Saw-chain dealers and foresters make up loops from bulk chain, shorten stretched chain and replace broken links. They need a hand-operated bench tool that does both halves of the job: a chain breaker that pushes rivets out, and a rivet spinner that forms the heads of new ones. It is bolted down at the edge of a workbench, among oil, sawdust and damp, and is used by people in a hurry. It must handle all the common chain sizes, and the user must be able to grease it without special tools.

| Need | Target or limit |
|---|---|
| Yearly volume | 3,000 |
| Chain pitches | 1/4, .325, 3/8, .404, 7/16, 1/2 inch |
| Seat width for the side links, same order | 5.92, 6.48, 7.54, 8.28, 8.76, 9.88 mm |
| Drive links | 1.1 to 1.6 mm thick |
| Rivet head to form; finished head to hold | 3/8 inch and over: 5.56 × 8.73 mm; 7.14 mm. Smaller chain: 3.97 × 5.56 mm; 5.56 mm |
| Pushing a rivet out | 4 kN, over at least 5 mm of travel |
| Hand force for that | 200 N at most, at the middle of the grip |
| Forming a head | 2 kN of thrust with 3 N m of turning |
| Hand force for the turning | 60 N at most |
| Forming and holding faces in line | within 0.2 mm |
| Opening between those faces | at least 15 mm |
| Height adjustment of the chain there | at least 8 mm |
| Breaker's handle at the ends of its movement | withstands 200 N |
| Room under any handle, above the bench top | at least 30 mm |
| Footprint on the bench top (what is above may overhang) | 180 × 100 mm at most |
| Mass | 5 kg at most |
| Bench bolts | 5/16 inch (7.9 mm), two or more |

---

**Two loads, one stand**

The breaker has to make 4 kN from a 200 N hand, so I need at least 20:1 before friction. The spinner needs 2 kN along an axis while something turns against the rivet with 3 N m. Both force loops should close inside the stand, so that the bench bolts carry only the hands.

I put the breaker at the right, next to the bench's edge, so that its lever swings out over the edge and the chain hangs clear. The spinner stands on top at the left. A solid steel pedestal between them, 113 mm high on 80 × 56 mm, would weigh 4.0 kg. With about 1 kg of base and 0.5 kg of press barrel that breaks the 5 kg limit. Welded plate does the work with far less: a 155 × 88 × 10 mm base, an 8 mm upright under the spinner and an 8 mm arm from the upright to the barrel. In plan the spinner is turned 26° and the breaker 12°.

The arm is the back of a C-frame. At its foot it is 43.4 mm wide, with its middle 50.7 mm from the punch line. 4,000 N × 50.7 mm over a section modulus of 2,516 mm³ gives 81 MPa, plus 12 MPa of direct pull. S355 carries that without help from the upright.

**Getting 4 kN from one pull**

A screw press would be light on the hand, but an M12 thread needs nearly three turns in for 5 mm, and three back, for every rivet. A plain lever with two pins needs them 200 × 171 / 4,000 = 8.6 mm apart, which leaves hardly any metal between 8 mm pins. An eccentric avoids both: its journals surround the offset.

I choose a throw of 4 mm. The lever swings 125.4° from the eccentric's top position, so the stroke is 4 × (1 − cos 125.4°) = 6.3 mm. With friction of 0.15 on the 27 mm journals and the 16 mm eccentric, the worst torque is about 4,000 × (4 + 0.15 × 21.5) = 28.9 N m, or 169 N at mid-grip, 171 mm from the axis. A 5 mm throw would need 192 N before the punch holder's own friction, which is too close to 200 N.

The lever is a 10 mm rod through the cam's hub, so form carries the torque and a set screw in a groove only keeps the rod from sliding. 200 N × 171 mm over the 9 mm groove is a nominal 478 MPa. That rules out S355, so the rod is quenched and tempered 42CrMo4.

One 6 mm hardened dowel stops both swings: the lever lies back on it, and the lever's tail comes up under it. I estimate 655 and 1,010 MPa in the dowel at 200 N, still to be tested. A 4 mm pin would see 3.4 times as much. At the forward stop the grip is 36 mm above the bench's level, beyond its edge. A lever about 20 mm longer would break the 30 mm limit.

The cam is case-hardened 16MnCr5 with ground running faces. The head of the C45 punch holder sits between its journals and traps it, so no circlip is needed. A spring holds the holder up with 50 N (2.7 N/mm × 18.5 mm). With the lever and cap off and the holder pushed down 10 mm, the cam slides out for greasing; its journals pass 0.5 mm under the dowel, which stays in.

The O1 punch has a 2 mm point, at 4,000 / 3.14 = 1,270 MPa, so it is hardened. It stops 0.2 mm above a loose anvil. That block has three slots on each of two faces, which makes the six seats.

**Spinning without a heavy crank**

The spinner die turns in a sleeve, and its thrust must reach the front boss. A plain collar the size of the 28 mm bearing, at 0.15 friction, would add 2,000 × 0.15 × 10.75 mm = 3.2 N m and raise the hand force to 97 N. A needle thrust bearing removes nearly all of that. With 64 mm of throw the crank then needs 3,000 / 64 = 47 N.

The other die is fed by an M12 × 1.75 handle. The die's 8 mm hole would leave almost no wall inside the root of an M10 thread. The lead angle is 2.9°, so the thread holds its place under thrust.

The thrust pushes the two bosses apart. On the 3 mm shelf alone, 2,000 N × 16.5 mm over 42 mm³ would give 786 MPa. So the upright stands edgewise under the spindle and takes the bending.

Two plastic wheels carry the chain. Their holes are 6 mm off centre, which gives 12 mm of height. The grooves are 2.0 mm wide at their narrowest, for 1.6 mm drive links. Wing nuts clamp the wheels to ears bent down from the shelf. The shelf is S235, which takes the 3 mm inside radius that these short ears allow.

**Making 3,000 a year**

This volume pays for simple moulds but not for stamping or forging tools. The plates are laser-cut, with tabs and slots to locate them for welding. Bosses, barrel, cam, holder, sleeve, punch and dies are turned. The crank's thread is rolled on 9 mm rod, and the thrust handle's is cut on 12 mm rod; both are then bent. Wheels, cap and crank grip are injection-moulded, with draft and even walls. The two soft grips are pressed in NBR. Welding moves things, so the barrel and boss bores are finished afterwards, and they are masked when the stand is painted. Bearing, dowel, screws, nuts and O-rings are bought.

**Order of assembly**

1. Weld the stand, finish its bores, paint it.
2. Drop in the spring and the greased holder, push the holder down, slide the cam in and let go.
3. Press in the dowel, snap in the cap, fit the punch.
4. Put the O-ring in the sleeve and the bearing on it, enter it from between the bosses, push in the die, screw in the crank with its grip and jam its nut.
5. Screw in the thrust handle with its die. Fit the wheels, then the lever.

**Check against the brief**

- Chain sizes: met, with six anvil slots and two pairs of dies to the given forms.
- Drive links: met; the wheels' grooves are 2.0 mm wide at their narrowest.
- Travel: met, 6.3 mm.
- 4 kN at the rivet: to be tested on the largest chain. The eccentric meets the holder's flat head along a line, at about 890 MPa by Hertz. Unhardened C45 would dent, so the head must be hardened first.
- Breaker hand force: I estimate 181 N greased, at 0.15 friction, holder friction included; to be tested. **Missed when dry**: 215 N at 0.2 friction and 296 N at 0.3. Grease is part of the design. Even a 3.2 mm throw, the least that gives 5 mm of travel, would need 4,000 × (3.2 + 0.3 × 21.5) / 171 = 226 N at 0.3, so I ask the buyer to settle before release: must the 200 N also hold for a tool run dry?
- Forming a head with 2 kN and 3 N m: to be tested.
- Turning force: to be tested. It is 47 N without friction, but the hand pulls about 95 mm in front of the boss, and at 0.15 friction there I get about 54 N of the 60 N. If the test exceeds that limit, the crank needs a longer throw.
- Dies in line: to be tested. The hexagon's play gives 0.09 mm, and the sleeve and the thrust die 0.04 mm each: 0.17 mm together. That holds only if the bosses are finished in line, the sleeve and both dies sit square in their bores, and the thrust centres the feed thread. Hexagon bar drawn to h11 can also be 0.09 mm undersize, which adds 0.05 mm and breaks the limit, so the spinner dies' flats need a closer tolerance.
- Opening: met, over 25 mm.
- Height adjustment: met, 12 mm.
- 200 N against the stops: to be tested.
- Room under the handles: met, 36 mm at the lever, the lowest.
- Bench area: met, 155 × 88 mm.
- Mass: met, about 3.8 kg by adding up the pieces.
- Bolts: met, five 8.5 mm holes.
- Greasing without special tools: met; the lever's set screw needs a 2.5 mm hexagon key, and the cap is prised out.
- Oil, sawdust and damp: not shown. Paint and zinc protect most of the steel, but the blackened pieces and the masked bores rely on oil or grease; a trial in damp sawdust is still due.

Some weak spots stay open. The anvil is loose, so the user lines it up by hand. In a hurry the punch may miss the rivet and snap its point; if trials with users show that, the anvil needs a locating stop. Pushed rivets drop through the base, so the bench needs a hole there too. Only the dies themselves stop the feed. With a 74 mm leg the thrust handle would pass the cam with about 25 mm to spare, which is tight for a gloved hand and can crush knuckles. So the leg is 99 mm, which leaves about 48 mm; a trial in work gloves has to show before release that this is enough. The hand pulls 25 mm further from the boss for it, so the dies' line has to be tested with this handle. The spring withdraws the punch but does not lift the lever.

design.py (build123d, millimetres) builds the pieces and their assembly, and ends with product, the parts list, where each made piece names the folder of its shop programs. Its other words: bodies: what moves as one, the first standing still; joins: how the copies of a body hold; joints: a tree, each at 0 in the pose drawn; stops: copies that meet at the end of a range; followers: pushed along until they touch; springs: their two ends; order: each copy with the way it comes from, and how far; show: about six seconds of the product at work; stands: false if it is held, hung or bolted down; mounted: what a wall, door or bench holds; along: threaded on before the wire is fixed; beside: lies by the product; edge: stands at a table's edge; yearly: how many are made in a year; spec: the ratings, loads, sizes and flows of such a product; turn: leaves its place by turning.

FILE: design.py
"""Bench saw-chain breaker and rivet spinner."""
from math import cos, radians, sin, sqrt, tan

from build123d import *
from build123d.topology import SkipClean


EDGE, CHAMFER, ROOT_R = 0.5, 1, 0.6
PLAY = 0.08  # off the shaft of each running fit
DRAFT, CORE_SLOPE = 1, 0.01  # degrees on moulded walls; 1 in 100 on long cores
M5, M5_PITCH, M10, M10_PITCH, M12, M12_PITCH = 5, 0.8, 10, 1.5, 12, 1.75

# Stand
BASE_L, BASE_W, BASE_T = 155, 88, 10
BOLT_D = 8.5  # passes 5/16 inch bench bolts when coated
BOLT_LEFT, BOLT_RIGHT, BOLT_Y = -62, 18, 32  # rear pair
PUNCH_X, DROP_D = 48, 11
SPINNER_X, SPINNER_Y = -35, 1.5
SPINNER_TURN, BREAKER_TURN = 26, 12  # clockwise in plan
PLATE_T, PLATE_H, KNEE_H, CUTBACK = 8, 113, 50, 9
UPRIGHT_FOOT, UPRIGHT_TOP = 56, 96  # rear edge
FOOT_TAB, TOP_TAB, TAB_SPAN, TAB_PLAY = 24, 8, 76, 0.2  # tabs and slots locate the plates for welding
SHELF_L, SHELF_W, SHELF_T, SHELF_TAIL, SHELF_R = 108, 28, 3, 12, 3
BEND_R = 3  # the round reliefs reach past the ears' bends
EAR_IN, EAR_OUT, EAR_LAND = 23, 39, 8  # ears behind the wheels
STUD_X, STUD_DROP = 41, 10
BOSS_D = 30
FRONT_BOSS_L, REAR_BOSS_L, BOSS_SPAN, OIL_D = 29, 34, 106, 3.5
BARREL_D, BARREL_L, BARREL_Z, TAPER_D, TAPER_L = 40, 94, 50, 31, 13
CHAMBER_D, GUIDE_D, GUIDE_L = 25, 18, 25  # stepped bore

# Cam and lever
CAM_D, CAM_Z, CAM_FRONT = 27, 121.5, 19.5  # the journals slide out under the fitted stop pin
CAM_L, HUB_D, HUB_L, LEVER_HOLE = 57, 26, 17, 10.2  # the lever's hub clears the grinding wheel and keeps its zinc
ECCENTRIC_D, ECCENTRIC_W, THROW = 16, 25.5, 4
LEVER_D, LEVER_L, LEVER_Y, LEVER_LEAN = 10, 264, 26, 15  # at this lean the eccentric is uppermost, and the spring holds it there
LEVER_TAIL, LEVER_NECK = 35, 9  # the set screw stands in a groove
LEVER_BACK, LEVER_DOWN = -16.2, 125.4  # the lever lies on the stop pin; its tail comes up under it, with the hand clear of the bench
SKIN, STRETCH, LEVER_GRIP_L = 2, 0.5, 120
PIN_D, PIN_L, PIN_TIGHT = 6, 55, 0.02
PIN_Z, PIN_TURN = 138.5, 40
PIN_DEPTH = 36  # it crosses the bore above the holder and seats in the far wall

# Punch, holder, cap and anvil
HOLDER_L = 76
HEAD_D, HEAD_H = CHAMBER_D - PLAY, 11  # the head slides in the barrel between the cam's cheeks, and traps the cam
SHANK_D, SOCKET_L, NECK_D, NECK_W = 7, 18, 5.5, 5
SET_Z, SET_L = 5, 6  # M5 set screws
TIP_D, TIP_ROOT, TIP_L, SHOULDER = 2, 5, 8, 1  # the cone is too steep to wedge
TIP_LAND = 2.5  # the point is parallel as far as it enters the tie strap
WIRE, SPRING_D, COILS, SPRING_FREE = 2, 23.5, 6, 50
CAP_D, CAP_RIM, CAP_H, CAP_HOLE = 32, 2, 5, 3
CAP_WALL, PLUG_D, PLUG_L, PLUG_WALL = 1.8, 24.8, 7.5, 1.2
FINGERS, FINGER_GAP = 4, 8  # they straddle the stop pin
BEAD, BEAD_SEAT, BEAD_AT, BEAD_W = 0.35, 26, 5, 2  # beads ramped both ways snap into the barrel and are prised out
ANVIL_L, ANVIL_W, ANVIL_H = 46, 16, 16
SLOT_PITCH, SLOT_DEPTH = 14, 6.5
SLOTS = [(7.54, 8.76, 6.48), (8.28, 9.88, 5.92)]  # for 3/8, 7/16, .325 inch saw chain above, .404, 1/2, 1/4 below
RIVET_HOLES = (7.4, 8.5, 5.8)  # each passes the rivet heads of its two slots
LAND_W, LAND_H = 9, 4  # the inner lands are narrowed to clear the next link's cutter
ANVIL_X, ANVIL_Y, ANVIL_LIFT = -10, 58, 14  # the loose anvil lies on the bench behind the stand

# Sleeve and dies
SLEEVE_D, BEARING_D, RACE_T, CAGE_T = 15, 28, 1, 2  # AXK 1528 needle thrust bearing with two AS 1528 washers
FLANGE_T, END_PLAY = 4, 0.5
RELIEF_D, RELIEF_W = 14.7, 0.6  # run-out for grinding, narrower than the washer on it
SOCKET_AF, PILOT_D = 10.15, 10.3  # socket for 10 mm hexagon bar
TAP_L, CORE_L, WEB_HOLE = 17.5, 20, 5  # a web parts the crank's thread from the socket
DIE_AF, DIE_L = 10, 18  # the spinner die seats on that web
DIE_OUT = 5  # either die can be gripped; a spanner here holds the sleeve against the jam nut
TAIL_D, TAIL_L, LEAD_IN = 9.8, 5, 0.3
FORM, SMALL_FORM = (5.56, 8.73, 6), (3.97, 5.56, 4)  # width, length and radius of the hollow
THRUST_D, THRUST_L, THRUST_RING_AT, DIE_GAP = 8, 16, 12, 2
CUP, SMALL_CUP, CUP_R = 7.14, 5.56, 10
SPARES = [(-44, 60), (-44, 76)]  # the dies for 1/4 and .325 inch chain stand on the bench behind
CORD, DIE_RING, THRUST_RING = 1.5, 9.5, 5.5  # O-rings keep the dies in by friction
RING_GROOVE, RING_SEAT, RING_DEPTH = 2, 12.3, 10.5

# Crank and thrust handle
CRANK_D, CRANK_THREAD, CRANK_POSE = 9, 32, 26  # M10 is rolled on rod of its pitch diameter
CRANK_IN = 15  # screwed into the sleeve
CRANK_LEG, CRANK_THROW, CRANK_PIN, CRANK_R = 53, 64, 91, 12
CATCH_D, CATCH_W, CATCH_AT, BARB = 7.2, 3, 3, 0.7  # square barbs hold the grip both ways; the rod's chamfer spreads them
GRIP_L, GRIP_BELLY, GRIP_NECK, GRIP_WAIST = 70, 38, 46, 56
GRIP_END_D, GRIP_D, GRIP_NECK_D, GRIP_WAIST_D, GRIP_COLLAR_D = 23.5, 26, 23, 19, 20
GRIP_MOUTH, GRIP_LIP = 18.5, 1
GRIP_HOLLOW, GRIP_PLAY, HUB_WALL, SLIT_W, SLIT_L = 48, 0.3, 1.4, 1.7, 16
GRIP_RIBS, GRIP_RIB_R = 8, 0.8  # parallel ribs in the drafted bore run on the rod
DIAMONDS, DIAMOND_ROWS = 28, 30
PIT_DEPTH, PIT_RIM, PIT_SHARE = 0.3, 0.1, 0.94
HANDLE_THREAD, HANDLE_LEG, HANDLE_R, HANDLE_POSE = 64, 99, 16, 6  # the long leg keeps gloved knuckles off the cam
HANDLE_ARM, HANDLE_BEND = 70, 68  # the arm leans back so that fingers pass the cam
NOSE_D, NOSE_L = 9.8, 20
VENT_D = 2  # lets the air out from behind the thrust die

# Guide wheels and their fasteners
WHEEL_D, WHEEL_W, WHEEL_OFFSET, FIN = 42, 12, 6, 2.4
CONE_D, CONE_H = 26, 3.5
GROOVE_DEPTH, WHEEL_HOLE = 6, 5.3
WHEEL_WALL, WHEEL_HUB, RIB = 2.4, 9, 1.5  # cored out from behind
WHEEL_POSE, WING_POSE = (-8, 30), (70, 88)
STUD_L, STUD_OUT = 34, 25
WING_SPAN, WING_H, WING_T, WING_HUB_D, WING_HUB_H = 21, 10, 2.8, 10, 5
NUTS = {M5: (8, 4.7), M10: (17, 5)}  # ISO 4032 M5 and DIN 439 M10: across flats, height

# Ratings: N and N m
HAND_FORCE, PUNCH_FORCE, SPIN_THRUST, SPIN_TORQUE = 200, 4000, 2000, 3

# Worked out
BOLTS = [(BOLT_LEFT, 0)] + [(x, y) for x in (BOLT_LEFT, BOLT_RIGHT) for y in (-BOLT_Y, BOLT_Y)]
SHELF_Z = BASE_T + PLATE_H
AXIS_Z = SHELF_Z + SHELF_T + BOSS_D / 2
SKEW = radians(SPINNER_TURN - BREAKER_TURN)
REACH = (PUNCH_X - SPINNER_X) * cos(radians(SPINNER_TURN)) + SPINNER_Y * sin(radians(SPINNER_TURN))
ARM_W = (REACH - PLATE_T / 2) / cos(SKEW) - PLATE_T / 2 * tan(SKEW) - BARREL_D / 2
STROKE = THROW * (1 - cos(radians(LEVER_DOWN)))  # it ends with the tip just above the anvil's lands
HOLDER_Z = CAM_Z + THROW - ECCENTRIC_D / 2 - HOLDER_L
SEAT_Z = BARREL_Z + GUIDE_L
SPRING_L = HOLDER_Z + HOLDER_L - HEAD_H - SEAT_Z
SLEEVE_Y = -BOSS_SPAN / 2 - END_PLAY
SLEEVE_L = END_PLAY + FRONT_BOSS_L + 2 * RACE_T + CAGE_T + FLANGE_T
BEARING_Y = FRONT_BOSS_L - BOSS_SPAN / 2
PILOT_L = DIE_L - DIE_OUT
NOSE_Y = SLEEVE_Y + SLEEVE_L + 2 * DIE_OUT + DIE_GAP
DIES_MEET = -360 * DIE_GAP / M12_PITCH
UP, DOWN = (Align.CENTER, Align.CENTER, Align.MIN), (Align.CENTER, Align.CENTER, Align.MAX)


def sag(radius, width):
    """How deep a ball of that radius sinks to leave a hollow of that width."""
    return radius - sqrt(radius**2 - width**2 / 4)


def ring(outside, inside, length, z=0):
    with BuildPart() as part:
        with BuildSketch(Plane.XY.offset(z)):
            Circle(outside / 2)
            Circle(inside / 2, mode=Mode.SUBTRACT)
        extrude(amount=length)
    return part.part


def make_base_plate():
    with BuildPart() as plate:
        with BuildSketch():
            Rectangle(BASE_L, BASE_W)
            with Locations(SPINNER * Rot(Z=90), BREAKER * Pos(-(BARREL_D + ARM_W) / 2)):
                Rectangle(FOOT_TAB + TAB_PLAY, PLATE_T + TAB_PLAY, mode=Mode.SUBTRACT)
        extrude(amount=BASE_T)
        with Locations(BOLTS):
            Hole(BOLT_D / 2)
        with Locations((PUNCH_X, 0)):
            Hole(DROP_D / 2)
    return plate.part


def make_upright():
    with BuildPart() as plate:
        with BuildSketch():
            Polygon((0, 0), (UPRIGHT_FOOT / 2, 0), (UPRIGHT_FOOT / 2, KNEE_H), (UPRIGHT_TOP / 2, PLATE_H), (0, PLATE_H), align=None)
            mirror(about=Plane.YZ)
            Rectangle(FOOT_TAB, BASE_T)
            with Locations((0, PLATE_H)), GridLocations(TAB_SPAN, 0, 2, 1):
                Rectangle(TOP_TAB, 2 * (SHELF_T - EDGE))
        extrude(amount=PLATE_T)
    return plate.part


def make_arm():
    with BuildPart() as plate:
        with BuildSketch():
            Polygon((0, 0), (ARM_W - CUTBACK, 0), (ARM_W, KNEE_H), (ARM_W, PLATE_H), (0, PLATE_H), align=None)
            with Locations((ARM_W / 2, 0)):
                Rectangle(FOOT_TAB, BASE_T)
        extrude(amount=PLATE_T)
    return plate.part


def shelf_top():
    """The right half of the shelf's level face; the ear's bend begins at the relief's centre."""
    side, end, bend = SHELF_W / 2, SHELF_L / 2, BEND_R + SHELF_T
    with BuildSketch() as top:
        Polygon((0, -end), (side, -end), (side, bend), (EAR_OUT, bend), (side, end - SHELF_TAIL), (side, end), (0, end), align=None)
        fillet([v for v in top.vertices() if v.X > 0 and abs(v.Y) > 2 * bend], SHELF_R)
        with Locations(((side + EAR_IN) / 2, bend)):
            Circle((EAR_IN - side) / 2, mode=Mode.SUBTRACT)
        with GridLocations(0, TAB_SPAN, 1, 2):
            Rectangle(PLATE_T + TAB_PLAY, TOP_TAB + TAB_PLAY, mode=Mode.SUBTRACT)
    return top.sketch


def shelf_ear():
    """The right ear from the front, below its bend."""
    out, low = STUD_X + EAR_LAND, -STUD_DROP - EAR_LAND
    with BuildSketch() as ear:
        Polygon((EAR_IN, -BEND_R), (EAR_IN, low), (out, low), (out, SHELF_R - STUD_DROP), (EAR_OUT, -BEND_R), align=None)
        fillet(ear.vertices().sort_by(Axis.Y)[:3], SHELF_R)
    return ear.sketch


def make_shelf():
    with BuildPart() as shelf:
        extrude(shelf_top(), SHELF_T)
        with BuildSketch(Plane.XZ.offset(-BEND_R - SHELF_T)), Locations((EAR_IN, 0)):
            Rectangle(EAR_OUT - EAR_IN, SHELF_T, align=Align.MIN)
        revolve(axis=Axis((0, BEND_R + SHELF_T, -BEND_R), (1, 0, 0)), revolution_arc=90)
        extrude(Plane.XZ * shelf_ear(), -SHELF_T)
        with Locations(Plane.XZ * Pos(STUD_X, -STUD_DROP)):
            Hole(M5 / 2)
        mirror(about=Plane.YZ)
    return shelf.part


def boss(bore, length, edge):
    with BuildPart() as part:
        Cylinder(BOSS_D / 2, length, align=UP)
        chamfer(part.edges().filter_by(GeomType.CIRCLE), edge)
        Hole(bore / 2)
        chamfer(part.edges(Select.LAST).filter_by(GeomType.CIRCLE), LEAD_IN)
        with Locations(Plane.YZ * Pos(0, length / 2, BOSS_D / 2)):
            Hole(OIL_D / 2, BOSS_D / 2)
    return part.part


def make_front_boss():
    return boss(SLEEVE_D, FRONT_BOSS_L, CHAMFER)


def make_rear_boss():
    return boss(M12, REAR_BOSS_L, EDGE)


def make_barrel():
    with BuildPart() as barrel:
        Cone(TAPER_D / 2, BARREL_D / 2, TAPER_L, align=UP)
        extrude(barrel.faces().sort_by(Axis.Z)[-1], BARREL_L - TAPER_L)
        chamfer(barrel.edges().sort_by(Axis.Z)[-1], CHAMFER)
        with Locations((0, 0, BARREL_L)):
            CounterBoreHole(GUIDE_D / 2, CHAMBER_D / 2, BARREL_L - GUIDE_L)
        with Locations((0, 0, BARREL_L - BEAD_AT)):
            Cylinder(BEAD_SEAT / 2, BEAD_W, align=DOWN, mode=Mode.SUBTRACT)
        with Locations(Plane.XZ * Pos(0, CAM_Z - BARREL_Z, BARREL_D / 2)):
            CounterSinkHole(CAM_D / 2, CAM_D / 2 + CHAMFER, counter_sink_angle=90)
        with Locations(Rot(Z=PIN_TURN) * Plane.ZX.location * Pos(PIN_Z - BARREL_Z, 0, BARREL_D / 2)):
            Hole((PIN_D - PIN_TIGHT) / 2, PIN_DEPTH)
    return barrel.part


def make_cam():
    """Along its axis from the barrel's centre; the eccentric points along +X."""
    with BuildPart() as cam:
        with BuildSketch(Plane.XY.offset(-CAM_FRONT)):
            Circle((CAM_D - PLAY) / 2)
        extrude(amount=CAM_L - HUB_L)
        Cylinder(HUB_D / 2, CAM_L - CAM_FRONT, align=UP)
        chamfer([cam.edges().sort_by(Axis.Z)[k] for k in (0, -1)], EDGE)
        with BuildSketch(), Locations((THROW, 0)):
            Circle(CAM_D)
            Circle(ECCENTRIC_D / 2, mode=Mode.SUBTRACT)
        extrude(amount=ECCENTRIC_W / 2, both=True, mode=Mode.SUBTRACT)
        fillet(cam.edges().filter_by(GeomType.CIRCLE).group_by(SortBy.RADIUS)[0], ROOT_R)
        with Locations(Rot(Z=-LEVER_LEAN) * Plane.YZ.location * Pos(0, LEVER_Y)):
            Hole(LEVER_HOLE / 2)
        with Locations((0, 0, CAM_L - CAM_FRONT)):
            Hole(M5 / 2, CAM_L - CAM_FRONT - LEVER_Y)
    return cam.part


def make_lever():
    with BuildPart() as lever:
        Cylinder(LEVER_D / 2, LEVER_L, align=UP)
        chamfer(lever.edges().filter_by(GeomType.CIRCLE), CHAMFER)
        add(ring(CAM_D, LEVER_NECK, NECK_W, LEVER_TAIL - NECK_W / 2), mode=Mode.SUBTRACT)
    return lever.part


def make_lever_grip():
    with BuildPart() as grip:
        Cylinder(LEVER_D / 2 + SKIN, LEVER_GRIP_L, align=UP)
        fillet(grip.edges().sort_by(Axis.Z)[-1], LEVER_D / 2)
        Hole((LEVER_D - STRETCH) / 2, LEVER_GRIP_L - SKIN)
        chamfer(grip.edges(Select.LAST).sort_by(Axis.Z)[-1], CHAMFER)
    return grip.part


def make_punch_holder():
    with BuildPart() as holder:
        Cylinder((GUIDE_D - PLAY) / 2, HOLDER_L, align=UP)
        with Locations((0, 0, HOLDER_L)):
            Cylinder(HEAD_D / 2, HEAD_H, align=DOWN)
        fillet(holder.edges(Select.NEW), ROOT_R)
        chamfer(holder.edges().sort_by(Axis.Z)[0], CHAMFER)
        chamfer(holder.edges().filter_by(GeomType.CIRCLE).group_by(SortBy.RADIUS)[-1], EDGE)
        Hole(SHANK_D / 2, SOCKET_L)
        with Locations(Plane.ZX * Pos(SET_Z, 0, GUIDE_D / 2)):
            Hole(M5 / 2, GUIDE_D / 2)
    return holder.part


def make_punch():
    """z = 0 is the mouth of the holder's socket."""
    with BuildPart() as punch:
        with Locations((0, 0, -SHOULDER)):
            Cylinder((SHANK_D - PLAY) / 2, SHOULDER + SOCKET_L, align=UP)
            chamfer(punch.edges().filter_by(GeomType.CIRCLE), EDGE)
            Cone(TIP_D / 2, TIP_ROOT / 2, TIP_L - TIP_LAND, align=DOWN)
            fillet(punch.edges().group_by(Axis.Z)[2].sort_by(SortBy.RADIUS)[0], EDGE)
            Cylinder(TIP_D / 2, TIP_L, align=DOWN)
        add(ring(SHANK_D, NECK_D, NECK_W, SET_Z - NECK_W / 2), mode=Mode.SUBTRACT)
    return punch.part


def make_spring():
    return ring(SPRING_D, SPRING_D - 2 * WIRE, SPRING_L)


def cap_shell():
    """The dome and its beaded skirt."""
    plug, crest, rise = PLUG_D / 2, CHAMBER_D / 2 + BEAD, CAP_H - CAP_RIM
    dome = (CAP_D**2 / 4 + rise**2) / (2 * rise)
    root = plug - PLUG_WALL
    under = CAP_H - CAP_WALL - sag(dome - CAP_WALL, 2 * root)
    with BuildPart() as cap:
        with BuildSketch(Plane.XZ) as section:
            with BuildLine():
                RadiusArc((0, CAP_H), (CAP_D / 2, CAP_RIM), dome)
                Polyline((CAP_D / 2, CAP_RIM), (CAP_D / 2, 0), (plug, 0), (plug, -BEAD_AT), (crest, -BEAD_AT - EDGE),
                         (plug - EDGE / 2, -PLUG_L), (root + EDGE / 2, -PLUG_L), (root, under))
                RadiusArc((0, CAP_H - CAP_WALL), (root, under), dome - CAP_WALL)
                Line((0, CAP_H - CAP_WALL), (0, CAP_H))
            make_face()
            fillet([section.vertices().sort_by_distance(corner)[0] for corner in ((root, under), (CAP_D / 2, CAP_RIM))], CHAMFER)
        revolve()
    return cap.part


def make_cap():
    with BuildPart() as cap:
        add(cap_shell())
        Hole(CAP_HOLE / 2)
        with BuildSketch(Plane.XY.offset(-PLUG_L)), PolarLocations(PLUG_D / 2, FINGERS):
            Rectangle(4 * PLUG_WALL, FINGER_GAP)
        extrude(amount=PLUG_L - EDGE, taper=DRAFT, mode=Mode.SUBTRACT)
    return cap.part


def make_anvil():
    with BuildPart() as anvil:
        with BuildSketch(Plane.XZ) as side:
            Rectangle(ANVIL_L, ANVIL_H, align=(Align.CENTER, Align.MIN))
            for z, widths in zip((ANVIL_H, 0), SLOTS):
                for k, width in enumerate(widths, -1):
                    with Locations((k * SLOT_PITCH, z)):
                        Rectangle(width, 2 * SLOT_DEPTH, mode=Mode.SUBTRACT)
            fillet([v for v in side.vertices() if EDGE < v.Y < ANVIL_H - EDGE], EDGE)
        extrude(amount=ANVIL_W / 2, both=True)
        with BuildSketch(Plane.YZ), Locations((0, ANVIL_H / 2)), GridLocations(2 * LAND_W, ANVIL_H, 2, 2):
            RectangleRounded(LAND_W, 2 * LAND_H, EDGE)
        extrude(amount=SLOT_PITCH, both=True, mode=Mode.SUBTRACT)
        for k, d in enumerate(RIVET_HOLES, -1):
            with Locations((k * SLOT_PITCH, 0)):
                Hole(d / 2)
    return anvil.part


def make_sleeve():
    with BuildPart() as sleeve:
        Cylinder((SLEEVE_D - PLAY) / 2, SLEEVE_L, align=UP)
        with Locations((0, 0, SLEEVE_L)):
            Cylinder(BEARING_D / 2, FLANGE_T, align=DOWN)
            chamfer(sleeve.edges().sort_by(Axis.Z)[-1], EDGE)
            CounterBoreHole(WEB_HOLE / 2, PILOT_D / 2, PILOT_L)
        with Locations(Rot(X=180)):
            CounterBoreHole((M10 - M10_PITCH) / 2, M10 / 2, TAP_L, CORE_L)
        chamfer(sleeve.edges().group_by(Axis.Z)[0], EDGE)
        with BuildSketch(Plane.XY.offset(SLEEVE_L)):
            RegularPolygon(SOCKET_AF / 2, 6, major_radius=False)
        extrude(amount=-RING_DEPTH, mode=Mode.SUBTRACT)
        add(ring(RING_SEAT, M10, RING_GROOVE, SLEEVE_L - RING_DEPTH - RING_GROOVE / 2), mode=Mode.SUBTRACT)
        add(ring(SLEEVE_D, RELIEF_D, RELIEF_W, SLEEVE_L - FLANGE_T - RELIEF_W), mode=Mode.SUBTRACT)
    return sleeve.part


def make_spinner_die(form=FORM):
    width, length, radius = form
    face = length / 2 + EDGE
    with BuildPart() as die:
        Cylinder(TAIL_D / 2, TAIL_L, align=UP)
        chamfer(die.edges().sort_by(Axis.Z)[0], LEAD_IN)
        with BuildSketch(Plane.XY.offset(TAIL_L)):
            RegularPolygon(DIE_AF / 2, 6, major_radius=False)
        extrude(amount=DIE_L - TAIL_L)
        Cone(face + DIE_L, face, DIE_L, align=UP, mode=Mode.INTERSECT)
        hollow = Plane.XZ.shift_origin((0, 0, DIE_L + radius - sag(radius, width)))
        with BuildSketch(hollow):
            SlotCenterToCenter(length - width, 2 * radius)
            split(bisect_by=Plane.ZX)
        revolve(axis=Axis(hollow.origin, hollow.x_dir), mode=Mode.SUBTRACT)
    return die.part


def make_small_spinner_die():
    return make_spinner_die(SMALL_FORM)


def make_thrust_die(cup=CUP):
    with BuildPart() as die:
        Cylinder((THRUST_D - PLAY) / 2, THRUST_L, align=UP)
        chamfer(die.edges().sort_by(Axis.Z)[-1], LEAD_IN)
        add(ring(THRUST_D, THRUST_RING, RING_GROOVE, THRUST_RING_AT - RING_GROOVE / 2), mode=Mode.SUBTRACT)
        with Locations((0, 0, sag(CUP_R, cup) - CUP_R)):
            Sphere(CUP_R, mode=Mode.SUBTRACT)
    return die.part


def make_small_thrust_die():
    return make_thrust_die(SMALL_CUP)

def make_crank():
    """The threaded end is at the origin; the throw is along +X."""
    end = -CRANK_LEG - CRANK_PIN
    with BuildPart() as crank:
        with BuildLine(Plane.XZ):
            FilletPolyline((0, 0), (0, -CRANK_LEG), (CRANK_THROW, -CRANK_LEG), (CRANK_THROW, end), radius=CRANK_R)
        with BuildSketch():
            Circle(CRANK_D / 2)
        sweep()
        Cylinder(M10 / 2, CRANK_THREAD, align=DOWN)
        chamfer([crank.edges().sort_by(Axis.Z)[k] for k in (0, -1)], CHAMFER)
        with Locations((CRANK_THROW, 0, end)):
            add(ring(M10, CATCH_D, CATCH_W, CATCH_AT), mode=Mode.SUBTRACT)
    return crank.part


def grip_hollows():
    """The ribbed bore, and the hollow in the outer end; the hub between them has four fingers that snap into the crank's groove."""
    seat, barb, draft = (CRANK_D + GRIP_PLAY) / 2, CRANK_D / 2 - BARB, GRIP_HOLLOW * CORE_SLOPE
    hub, catch = 2 * GRIP_LIP, GRIP_LIP + CATCH_AT + GRIP_PLAY
    back = catch + CATCH_W - 2 * GRIP_PLAY
    with BuildPart() as bore:
        with BuildSketch(Plane.XZ):
            Polygon((0, back), (seat + back * CORE_SLOPE, back), (seat + GRIP_L * CORE_SLOPE, GRIP_L), (0, GRIP_L), align=None)
        revolve()
        with PolarLocations(seat + GRIP_RIB_R, GRIP_RIBS, 180 / GRIP_RIBS):
            Cylinder(GRIP_RIB_R, GRIP_L, align=UP, mode=Mode.SUBTRACT)
    with BuildPart() as hollow:
        with BuildSketch(Plane.XZ):
            Polygon((0, 0), (GRIP_MOUTH / 2, 0), (GRIP_MOUTH / 2 - draft, GRIP_HOLLOW), (seat + HUB_WALL + draft, GRIP_HOLLOW),
                    (seat + HUB_WALL, hub), (seat, hub), (seat, catch), (barb, catch), (barb, back), (0, back), align=None)
        revolve()
        with BuildSketch(), PolarLocations(seat, 4):
            Rectangle(3 * HUB_WALL, SLIT_W)
        extrude(amount=SLIT_L, taper=DRAFT)
        add(bore.part, mode=Mode.SUBTRACT)
    return bore.part, hollow.part


def make_crank_grip():
    with BuildPart() as grip:
        with BuildSketch(Plane.XZ) as section:
            with BuildLine():
                barrel = Line((GRIP_END_D / 2, 0), (GRIP_D / 2, GRIP_BELLY))
                neck = TangentArc(barrel @ 1, (GRIP_NECK_D / 2, GRIP_NECK), tangent=barrel % 1)
                waist = TangentArc(neck @ 1, (GRIP_WAIST_D / 2, GRIP_WAIST), tangent=neck % 1)
                collar = TangentArc(waist @ 1, (GRIP_COLLAR_D / 2, GRIP_L), tangent=waist % 1)
                Polyline(collar @ 1, (0, GRIP_L), (0, 0), barrel @ 0)
            make_face()
            fillet([v for v in section.vertices() if v.X > 0 and not EDGE < v.Y < GRIP_L - EDGE], CHAMFER)
        revolve()
        add(grip_hollows(), mode=Mode.SUBTRACT)
        pits = chequering(Plane.XZ * Wire([line.edge() for line in (barrel, neck, waist, collar)]))
        with PolarLocations(0, DIAMONDS), SkipClean():
            add(pits, mode=Mode.SUBTRACT)
    return grip.part


def chequering(skin):
    """One staggered column of diamond pits along the grip's outline."""
    step, pits = 1 / (DIAMOND_ROWS + 2), []
    for row in range(DIAMOND_ROWS):
        along = (row + 1.5) * step
        x, y = PIT_SHARE * (skin @ along).X * radians(180 / DIAMONDS), PIT_SHARE * step * skin.length
        rim = [(x, 0, PIT_RIM), (0, y, PIT_RIM), (-x, 0, PIT_RIM), (0, -y, PIT_RIM)]
        pit = ConvexPolyhedron([*rim, (0, 0, -PIT_DEPTH)], align=None, mode=Mode.PRIVATE)
        face = Plane(skin @ along, x_dir=(0, 1, 0), z_dir=Vector(0, 1, 0).cross(skin % along))
        pits.append(Rot(Z=(-1) ** row * 90 / DIAMONDS) * face.location * pit)
    return pits


def handle_rod(d, start=0, beyond=0):
    """A round section along the thrust handle's centre line; the arm points along +X."""
    with BuildPart() as rod:
        with BuildLine(Plane.XZ):
            leg = Line((0, start), (0, HANDLE_LEG))
            bend = JernArc(leg @ 1, leg % 1, HANDLE_R, -HANDLE_BEND)
            Line(bend @ 1, bend @ 1 + (bend % 1) * (HANDLE_ARM + beyond))
        with BuildSketch(Plane.XY.offset(start)):
            Circle(d / 2)
        sweep()
    return rod.part


def make_thrust_handle():
    with BuildPart() as handle:
        add(handle_rod(M12))
        chamfer(handle.edges().sort_by(Axis.X)[-1], EDGE)
        add(ring(BOSS_D, NOSE_D, NOSE_L), mode=Mode.SUBTRACT)
        with Locations(Rot(X=180)):
            CounterSinkHole(THRUST_D / 2, THRUST_D / 2 + LEAD_IN, THRUST_L - DIE_OUT, 60)
        with Locations(Plane.YZ * Pos(0, THRUST_L - DIE_OUT - VENT_D / 2 - LEAD_IN, NOSE_D / 2)):
            Hole(VENT_D / 2, NOSE_D / 2)
    return handle.part


def make_handle_grip():
    with BuildPart() as grip:
        add(handle_rod(M12 + 2 * SKIN, HANDLE_LEG - SKIN, SKIN))
        fillet(grip.edges().sort_by(Axis.X)[-1], 2 * SKIN)
        add(handle_rod(M12 - STRETCH), mode=Mode.SUBTRACT)
    return grip.part


def wheel_hollow():
    """What is cored out of a wheel's back: a hub and three ribs stay."""
    floor, top = WHEEL_W - WHEEL_WALL, WHEEL_W - WHEEL_WALL + CONE_H
    with BuildPart() as hollow:
        with BuildSketch(Plane.XZ) as section:
            Polygon((WHEEL_HUB / 2 - top * CORE_SLOPE, 0), (WHEEL_D, 0), (WHEEL_D, floor), (CONE_D / 2, floor),
                    (WHEEL_HUB / 2, top), align=None)
            fillet(section.vertices().sort_by(Axis.Y)[-1], ROOT_R)
        revolve()
        with BuildPart(mode=Mode.INTERSECT):
            with BuildSketch(), Locations((WHEEL_OFFSET, 0)):
                Circle(WHEEL_D / 2 - GROOVE_DEPTH - WHEEL_WALL)
            extrude(amount=top, taper=DRAFT)
        with BuildSketch(Plane.XY.offset(top)), PolarLocations(WHEEL_HOLE / 2, 3):
            Rectangle(WHEEL_D, RIB, align=(Align.MIN, Align.CENTER))
        extrude(amount=-top, taper=DRAFT, mode=Mode.SUBTRACT)
    return hollow.part


def make_guide_wheel():
    """The hole is on Z; the disc stands off centre along +X."""
    groove = (WHEEL_W - 3 * FIN) / 2
    with BuildPart() as wheel:
        with BuildSketch(Plane.XZ.shift_origin((WHEEL_OFFSET, 0, 0))) as section:
            Rectangle(WHEEL_D / 2, WHEEL_W, align=Align.MIN)
            with Locations(((WHEEL_D - GROOVE_DEPTH) / 2, WHEEL_W / 2)), GridLocations(0, FIN + groove, 1, 2):
                Trapezoid(groove, GROOVE_DEPTH, 90 - 2 * DRAFT, rotation=90, mode=Mode.SUBTRACT)
            fillet(section.vertices().group_by(Axis.X)[-1], EDGE)
        revolve(axis=Axis((WHEEL_OFFSET, 0, 0), (0, 0, 1)))
        with Locations((0, 0, WHEEL_W)):
            Cone(CONE_D / 2, WING_HUB_D / 2, CONE_H, align=UP)
        add(wheel_hollow(), mode=Mode.SUBTRACT)
        Cone(WHEEL_HOLE / 2 + (WHEEL_W + CONE_H) * CORE_SLOPE, WHEEL_HOLE / 2, WHEEL_W + CONE_H, align=UP, mode=Mode.SUBTRACT)
    return wheel.part


# Bought parts
def make_stud(length=STUD_L):
    with BuildPart() as stud:
        Cylinder(M5 / 2, length, align=DOWN)
        chamfer(stud.edges().filter_by(GeomType.CIRCLE), 0.6)
    return stud.part


def make_set_screw():
    with BuildPart() as screw:
        add(make_stud(SET_L))
        with BuildSketch():
            RegularPolygon(2.5 / 2, 6, major_radius=False)  # 2.5 mm hexagon key
        extrude(amount=-2, mode=Mode.SUBTRACT)
    return screw.part


def make_nut(thread):
    flats, height = NUTS[thread]
    with BuildPart() as nut:
        Cylinder(0.6 * flats, height, align=UP)
        chamfer(nut.edges().filter_by(GeomType.CIRCLE), 0.11 * flats)
        with BuildSketch():
            RegularPolygon(flats / 2, 6, major_radius=False)
        extrude(amount=height, mode=Mode.INTERSECT)
        Hole(thread / 2)
    return nut.part


def make_wing_nut():
    lobe = WING_H / 3
    with BuildPart() as nut:
        with BuildSketch(Plane.XZ):
            with BuildLine():
                rise = Line((M5 / 2 + CHAMFER, lobe + EDGE), (WING_SPAN / 2 - lobe, WING_H - lobe))
            SlotCenterPoint(rise @ 0.5, rise @ 1, 2 * lobe)
        extrude(amount=WING_T / 2, both=True)
        fillet(nut.edges().filter_by(Plane.XZ), WING_T / 3)
        mirror(about=Plane.YZ)
        Cone(WING_HUB_D / 2, WING_HUB_D / 2 - CHAMFER, WING_HUB_H, align=UP)
        with Locations((0, 0, WING_H)):
            CounterBoreHole(M5 / 2, 0.7 * M5, WING_H - WING_HUB_H)
    return nut.part


def make_o_ring(bore):
    with BuildPart() as o_ring:
        Torus((bore + CORD) / 2, CORD / 2)
    return o_ring.part


def make_stop_pin():
    with BuildPart() as pin:
        Cylinder(PIN_D / 2, PIN_L, align=UP)
        chamfer(pin.edges().filter_by(GeomType.CIRCLE), LEAD_IN)
    return pin.part


# Places
SPINNER = Pos(SPINNER_X, SPINNER_Y) * Rot(Z=-SPINNER_TURN)
BREAKER = Pos(PUNCH_X, 0) * Rot(Z=-BREAKER_TURN)
SPINDLE = SPINNER * Pos(Z=AXIS_Z) * Plane.ZX.location
CAM = BREAKER * Pos(Z=CAM_Z) * Plane.ZX.location
LEVER = CAM * Rot(Z=-LEVER_LEAN) * Pos(-LEVER_TAIL, 0, LEVER_Y) * Rot(Y=90)
PIN = BREAKER * Rot(Z=PIN_TURN) * Plane.ZX.location * Pos(PIN_Z, 0, BARREL_D / 2 - PIN_DEPTH)
SLEEVE = SPINDLE * Pos(Z=SLEEVE_Y) * Rot(Z=180 - CRANK_POSE)
CRANK = SLEEVE * Pos(Z=CRANK_IN)
GRIP = CRANK * Pos(CRANK_THROW, 0, -CRANK_LEG - CRANK_PIN - GRIP_LIP)
HANDLE = SPINDLE * Pos(Z=NOSE_Y) * Rot(Z=180 - HANDLE_POSE)
EARS = [SPINNER * Plane.XZ.location * Pos(s * STUD_X, SHELF_Z - STUD_DROP) * Rot(Z=90 + 90 * s) for s in (-1, 1)]

if __name__ == "__main__":
    wheel, set_screw, race = make_guide_wheel(), make_set_screw(), ring(BEARING_D, SLEEVE_D, RACE_T)
    assembly = Compound(children=[
        Pos() * make_base_plate(),  # Base plate-1
        SPINNER * Plane.YZ.location * Pos(0, BASE_T, -PLATE_T / 2) * make_upright(),  # Upright-1
        BREAKER * Plane.XZ.location * Pos(-BARREL_D / 2 - ARM_W, BASE_T, -PLATE_T / 2) * make_arm(),  # Arm-1
        SPINNER * Pos(Z=SHELF_Z) * make_shelf(),  # Shelf-1
        SPINDLE * Pos(Z=-BOSS_SPAN / 2) * make_front_boss(),  # Front boss-1
        SPINDLE * Pos(Z=BOSS_SPAN / 2 - REAR_BOSS_L) * make_rear_boss(),  # Rear boss-1
        BREAKER * Pos(Z=BARREL_Z) * make_barrel(),  # Barrel-1
        BREAKER * Pos(Z=BARREL_Z + BARREL_L) * Rot(Z=PIN_TURN) * make_cap(),  # Cap-1
        PIN * make_stop_pin(),  # Stop pin-1
        BREAKER * Pos(Z=SEAT_Z) * make_spring(),  # Spring-1
        BREAKER * Pos(Z=HOLDER_Z) * make_punch_holder(),  # Punch holder-1
        BREAKER * Pos(Z=HOLDER_Z) * make_punch(),  # Punch-1
        BREAKER * Plane.ZX.location * Pos(HOLDER_Z + SET_Z, 0, NECK_D / 2 + SET_L) * set_screw,  # Set screw-1
        CAM * make_cam(),  # Cam-1
        CAM * Pos(Z=LEVER_Y + LEVER_NECK / 2 + SET_L) * set_screw,  # Set screw-2
        LEVER * make_lever(),  # Lever-1
        LEVER * Pos(Z=LEVER_L + SKIN - LEVER_GRIP_L) * make_lever_grip(),  # Lever grip-1
        Pos(ANVIL_X, ANVIL_Y) * Rot(Z=180) * make_anvil(),  # Anvil-1
        *[SPINDLE * Pos(Z=BEARING_Y + y) * race for y in (0, RACE_T + CAGE_T)],  # Bearing washer
        SPINDLE * Pos(Z=BEARING_Y + RACE_T) * ring(BEARING_D - EDGE, SLEEVE_D, CAGE_T),  # Needle cage-1
        SLEEVE * make_sleeve(),  # Sleeve-1
        SLEEVE * Pos(Z=SLEEVE_L - PILOT_L) * make_spinner_die(),  # Spinner die-1
        SLEEVE * Pos(Z=SLEEVE_L - RING_DEPTH) * make_o_ring(DIE_RING),  # Spinner die ring-1
        CRANK * make_crank(),  # Crank-1
        SLEEVE * Rot(X=180) * make_nut(M10),  # Jam nut-1
        GRIP * make_crank_grip(),  # Crank grip-1
        HANDLE * make_thrust_handle(),  # Thrust handle-1
        HANDLE * make_handle_grip(),  # Handle grip-1
        HANDLE * Pos(Z=-DIE_OUT) * make_thrust_die(),  # Thrust die-1
        HANDLE * Pos(Z=THRUST_RING_AT - DIE_OUT) * make_o_ring(THRUST_RING),  # Thrust die ring-1
        Pos(*SPARES[0]) * make_small_spinner_die(),  # Small spinner die-1
        Pos(*SPARES[1], THRUST_L) * Rot(X=180) * make_small_thrust_die(),  # Small thrust die-1
        Pos(*SPARES[1], THRUST_L - THRUST_RING_AT) * make_o_ring(THRUST_RING),  # Thrust die ring-2
        *[ear * Pos(Z=STUD_OUT) * make_stud() for ear in EARS],  # Stud
        *[ear * Pos(Z=-SHELF_T) * Rot(X=180) * make_nut(M5) for ear in EARS],  # Stud nut
        *[ear * Rot(Z=turn) * wheel for ear, turn in zip(EARS, WHEEL_POSE)],  # Guide wheel
        *[ear * Pos(Z=WHEEL_W + CONE_H) * Rot(Z=turn) * make_wing_nut() for ear, turn in zip(EARS, WING_POSE)],  # Wing nut
    ])


def way(place, length=1):
    return list(Plane(place).z_dir * length)


def joint(name, kind, on, place, **more):
    return {"name": name, "type": kind, "on": on, "moves": name, "at": list(place.position), "axis": way(place), **more}


def put(copy, place, travel, **more):
    """A step of assembly: the copy comes in along the axis of a place."""
    return {"put": [copy], "from": way(place, travel / abs(travel)), "travel": abs(travel), **more}


def thread(male, d, pitch, start, end):
    return {"threads": [{"male": male, "d": d, "pitch": pitch, "from": [0, 0, start], "to": [0, 0, end]}]}


def made(folder, material, finish, **more):
    return {"folder": folder, "material": material, "finish": finish, **more}


S355, BLUE, ZINC, BLACK = "structural steel S355", "#2fb0e4 paint", "zinc steel", "blackened steel"
SIDES = list(zip((1, 2), ("left", "right"), EARS))
product = {
    "name": "Saw-chain breaker and rivet spinner",
    "yearly": 3000,
    "pieces": {
        "Base plate": made("base_plate", S355, BLUE),
        "Upright": made("upright", S355, BLUE),
        "Arm": made("arm", S355, BLUE),
        "Shelf": made("shelf", "mild steel S235", BLUE, threads=[
            {"male": False, "d": M5, "pitch": M5_PITCH, "from": [x, 0, -STUD_DROP], "to": [x, SHELF_T, -STUD_DROP]}
            for x in (-STUD_X, STUD_X)]),
        "Front boss": made("front_boss", S355, BLUE),
        "Rear boss": made("rear_boss", S355, BLUE, **thread(False, M12, M12_PITCH, 0, REAR_BOSS_L)),
        "Barrel": made("barrel", S355, BLUE),
        "Cap": made("cap", "PP", "black plastic"),
        "Spring": made("spring", "spring steel", BLACK),
        "Punch holder": made("punch_holder", "steel C45", ZINC),
        "Punch": made("punch", "tool steel O1", BLACK),
        "Cam": made("cam", "case-hardening steel 16MnCr5", ZINC),
        "Lever": made("lever", "alloy steel 42CrMo4", ZINC),
        "Lever grip": made("lever_grip", "rubber NBR", "black rubber"),
        "Anvil": made("anvil", "alloy steel 42CrMo4", BLACK),
        "Sleeve": made("sleeve", "alloy steel 42CrMo4", BLACK, **thread(False, M10, M10_PITCH, 0, TAP_L)),
        "Spinner die": made("spinner_die", "tool steel O1", BLACK),
        "Thrust die": made("thrust_die", "tool steel O1", BLACK),
        "Small spinner die": made("small_spinner_die", "tool steel O1", BLACK),
        "Small thrust die": made("small_thrust_die", "tool steel O1", BLACK),
        "Crank": made("crank", S355, ZINC, **thread(True, M10, M10_PITCH, 0, -CRANK_THREAD)),
        "Crank grip": made("crank_grip", "PP", "black plastic"),
        "Thrust handle": made("thrust_handle", S355, ZINC, **thread(True, M12, M12_PITCH, NOSE_L, HANDLE_THREAD)),
        "Handle grip": made("handle_grip", "rubber NBR", "black rubber"),
        "Guide wheel": made("guide_wheel", "PA6", "black plastic"),
        "Stop pin": {"bought": f"hardened dowel pin ISO 8734 {PIN_D} x {PIN_L}", "material": "bearing steel 100Cr6", "finish": BLACK},
        "Set screw": {"bought": f"ISO4026 M5x{SET_L}"},
        "Bearing washer": {"bought": "thrust washer AS 1528", "material": "bearing steel 100Cr6", "finish": "steel"},
        "Needle cage": {"bought": "needle thrust bearing AXK 1528", "material": "bearing steel 100Cr6", "finish": BLACK},
        "Spinner die ring": {"bought": f"ORING {DIE_RING}x{CORD}", "material": "rubber NBR"},
        "Thrust die ring": {"bought": f"ORING {THRUST_RING}x{CORD}", "material": "rubber NBR"},
        "Jam nut": {"bought": "thin nut DIN 439 M10, 17 across flats", "material": "cold-heading steel C10C", "finish": ZINC,
                    **thread(False, M10, M10_PITCH, 0, NUTS[M10][1])},
        "Stud": {"bought": f"ROD M5x{STUD_L}"},
        "Stud nut": {"bought": "ISO4032 M5"},
        "Wing nut": {"bought": "wing nut M5, American pattern", "material": "cold-heading steel C10C", "finish": ZINC,
                     **thread(False, M5, M5_PITCH, 0, WING_HUB_H)},
    },
    "bodies": {
        "stand": ["Base plate-1"],
        "lever": ["Cam-1", "Lever-1", "Lever grip-1", "Set screw-2"],
        "punch": ["Punch holder-1", "Punch-1", "Set screw-1"],
        "crank": ["Sleeve-1", "Spinner die-1", "Spinner die ring-1", "Crank-1", "Jam nut-1", "Bearing washer-2"],
        "grip": ["Crank grip-1"],
        "feed": ["Thrust handle-1", "Handle grip-1", "Thrust die-1", "Thrust die ring-1"],
        "anvil": ["Anvil-1"],
        "spare spinner": ["Small spinner die-1"],
        "spare thrust": ["Small thrust die-1", "Thrust die ring-2"],
        **{f"{side} wheel": [f"Guide wheel-{k}"] for k, side, _ in SIDES},
        **{f"{side} nut": [f"Wing nut-{k}"] for k, side, _ in SIDES},
    },
    "joins": [
        # The welding jig holds one mandrel through both bosses, and one from the barrel into the drop hole
        # MIG fillet welds; their beads are not drawn
        *[[f"{a}-1", f"{b}-1", "weld"] for a, b in (
            ("Upright", "Base plate"), ("Arm", "Base plate"), ("Arm", "Upright"), ("Barrel", "Arm"),
            ("Shelf", "Upright"), ("Front boss", "Shelf"), ("Rear boss", "Shelf"))],
        ["Stop pin-1", "Barrel-1", "press"],
        ["Cap-1", "Barrel-1", "snap"],
        ["Lever grip-1", "Lever-1", "press"],
        ["Handle grip-1", "Thrust handle-1", "press"],
        ["Spinner die ring-1", "Spinner die-1", "press"],  # the ring stays in the sleeve, and fingers pull the die out
        ["Crank grip-1", "Crank-1", "snap"],
    ],
    "joints": [
        joint("lever", "hinge", "stand", CAM, range=[LEVER_BACK, LEVER_DOWN], holds_by=["Punch holder-1", "Cam-1"]),
        # The round holder is also free to turn
        joint("punch", "slide", "stand", BREAKER * Pos(Z=BARREL_Z), range=[-STROKE, 0]),
        joint("crank", "hinge", "stand", SPINDLE * Pos(Z=BEARING_Y), holds_by="hand", posed=True),
        joint("grip", "hinge", "crank", GRIP),
        joint("feed", "screw", "stand", HANDLE, pitch=M12_PITCH, range=[DIES_MEET, 360 * 22], comes_out=True),
        joint("anvil", "turn-slide", "stand", Pos((ANVIL_X + PUNCH_X + SLOT_PITCH) / 2, ANVIL_Y / 2),
              range={"slide": [0, ANVIL_LIFT], "turn": [-180, 0]}, loose=True, after={"anvil.slide": ANVIL_LIFT}),
        *[joint(f"spare {die}", "slide", "stand", Pos(*at), range=[0, DIE_L], loose=True) for die, at in zip(("spinner", "thrust"), SPARES)],
        *[joint(f"{side} nut", "screw", "stand", ear, pitch=M5_PITCH, range=[0, 360 * 14], comes_out=True) for _, side, ear in SIDES],
        *[joint(f"{side} wheel", "hinge", "stand", ear, after={f"{side} nut": 180},
                holds_by=[f"Wing nut-{k}", f"Guide wheel-{k}"]) for k, side, ear in SIDES],
    ],
    "stops": [
        {"joint": "lever", "at": LEVER_BACK, "between": ["Lever-1", "Stop pin-1"]},
        {"joint": "lever", "at": LEVER_DOWN, "between": ["Lever-1", "Stop pin-1"]},
        {"joint": "feed", "at": DIES_MEET, "between": ["Thrust die-1", "Spinner die-1"]},
    ],
    "followers": [{"joint": "punch", "between": ["Punch holder-1", "Cam-1"], "toward": 1}],
    "springs": [{"copy": "Spring-1", "from": ["stand", [PUNCH_X, 0, SEAT_Z]], "to": ["punch", [PUNCH_X, 0, SEAT_Z + SPRING_L]]}],

    "order": [
        {"put": ["Base plate-1"]},
        *[put(f"{name}-1", BREAKER, 120) for name in ("Upright", "Arm", "Barrel", "Shelf", "Front boss", "Rear boss")],
        put("Spring-1", BREAKER, 75),  # once the stand has been bored and coated
        put("Punch holder-1", BREAKER, 110),  # holder and cam go in with lithium EP grease
        put("Cam-1", CAM, 45, aside={"Punch holder-1": [0, 0, (ECCENTRIC_D - CAM_D) / 2 - THROW - EDGE]}),
        put("Stop pin-1", PIN, 40),
        put("Cap-1", BREAKER, 10),
        {"put": ["Punch-1"], "path": [[0, 0, -20], [40, 0, 0]]},
        put("Set screw-1", CAM, 20),
        {"group": "spindle", "steps": [
            {"put": ["Sleeve-1"]}, put("Spinner die ring-1", SPINDLE, 15),
            *[put(copy, SPINDLE, -40) for copy in ("Bearing washer-2", "Needle cage-1", "Bearing washer-1")]]},
        {"put": ["@spindle"], "path": [way(SPINDLE, 32), [0, 0, 40]]},
        {"put": ["Spinner die-1"], "path": [way(SPINDLE, 16), [0, 0, 30]]},
        {"group": "crank", "steps": [{"put": ["Crank-1"]}, put("Jam nut-1", SPINDLE, 25), put("Crank grip-1", SPINDLE, -75)]},
        put("@crank", SPINDLE, -20),
        {"group": "thrust die", "steps": [{"put": ["Thrust die-1"]}, put("Thrust die ring-1", SPINDLE, 10)]},
        {"group": "handle", "steps": [
            {"put": ["Thrust handle-1"]}, {"put": ["Handle grip-1"], "along": "Thrust handle-1"}, put("@thrust die", SPINDLE, -15)]},
        put("@handle", SPINDLE, 65),
        *[put(f"{name}-{k}", ear, travel) for k, _, ear in SIDES
          for name, travel in (("Stud", 10), ("Stud nut", -6), ("Guide wheel", 27), ("Wing nut", 13))],
        {"group": "lever", "steps": [{"put": ["Lever-1"]}, put("Lever grip-1", LEVER, 120)]},
        put("@lever", LEVER, 70),
        put("Set screw-2", CAM, 10),
        *[put(copy, BREAKER, 20) for copy in ("Anvil-1", "Small spinner die-1", "Small thrust die-1", "Thrust die ring-2")],
    ],
    "show": [
        {"move": {"anvil.slide": ANVIL_LIFT}, "seconds": 0.2},
        {"move": {"anvil.turn": -180}, "seconds": 0.7},
        {"move": {"anvil.slide": BASE_T}, "seconds": 0.2},
        {"move": {"lever": LEVER_DOWN}, "seconds": 1.2},
        {"move": {"lever": 0}, "seconds": 0.8},
        {"move": {"feed": 900}, "seconds": 0.7},
        {"move": {"crank": 1440, "grip": -1440, "feed": 540}, "seconds": 2.8, "steady": True},
    ],
    "stands": False,
    "mounted": ["Base plate-1"],
    "edge": [1, 0, BASE_L / 2],  # bolted flush with the bench's edge, so that the chain loop hangs clear
    "beside": ["Anvil-1", "Small spinner die-1", "Small thrust die-1"],
    "spec": {
        "work": [{"drive": "lever", "by": "arm", "out": "punch", "travel": round(STROKE, 1), "newtons": PUNCH_FORCE}],
        "loads": [{"on": "Punch-1", "newtons": PUNCH_FORCE, "way": [0, 0, 1]},
                  {"on": "Spinner die-1", "newtons": SPIN_THRUST, "way": way(SPINDLE, -1)},
                  {"on": "Thrust die-1", "newtons": SPIN_THRUST, "way": way(SPINDLE)},
                  {"joint": "lever", "newtons": HAND_FORCE},
                  {"joint": "crank", "newton_metres": SPIN_TORQUE}],
    },
}
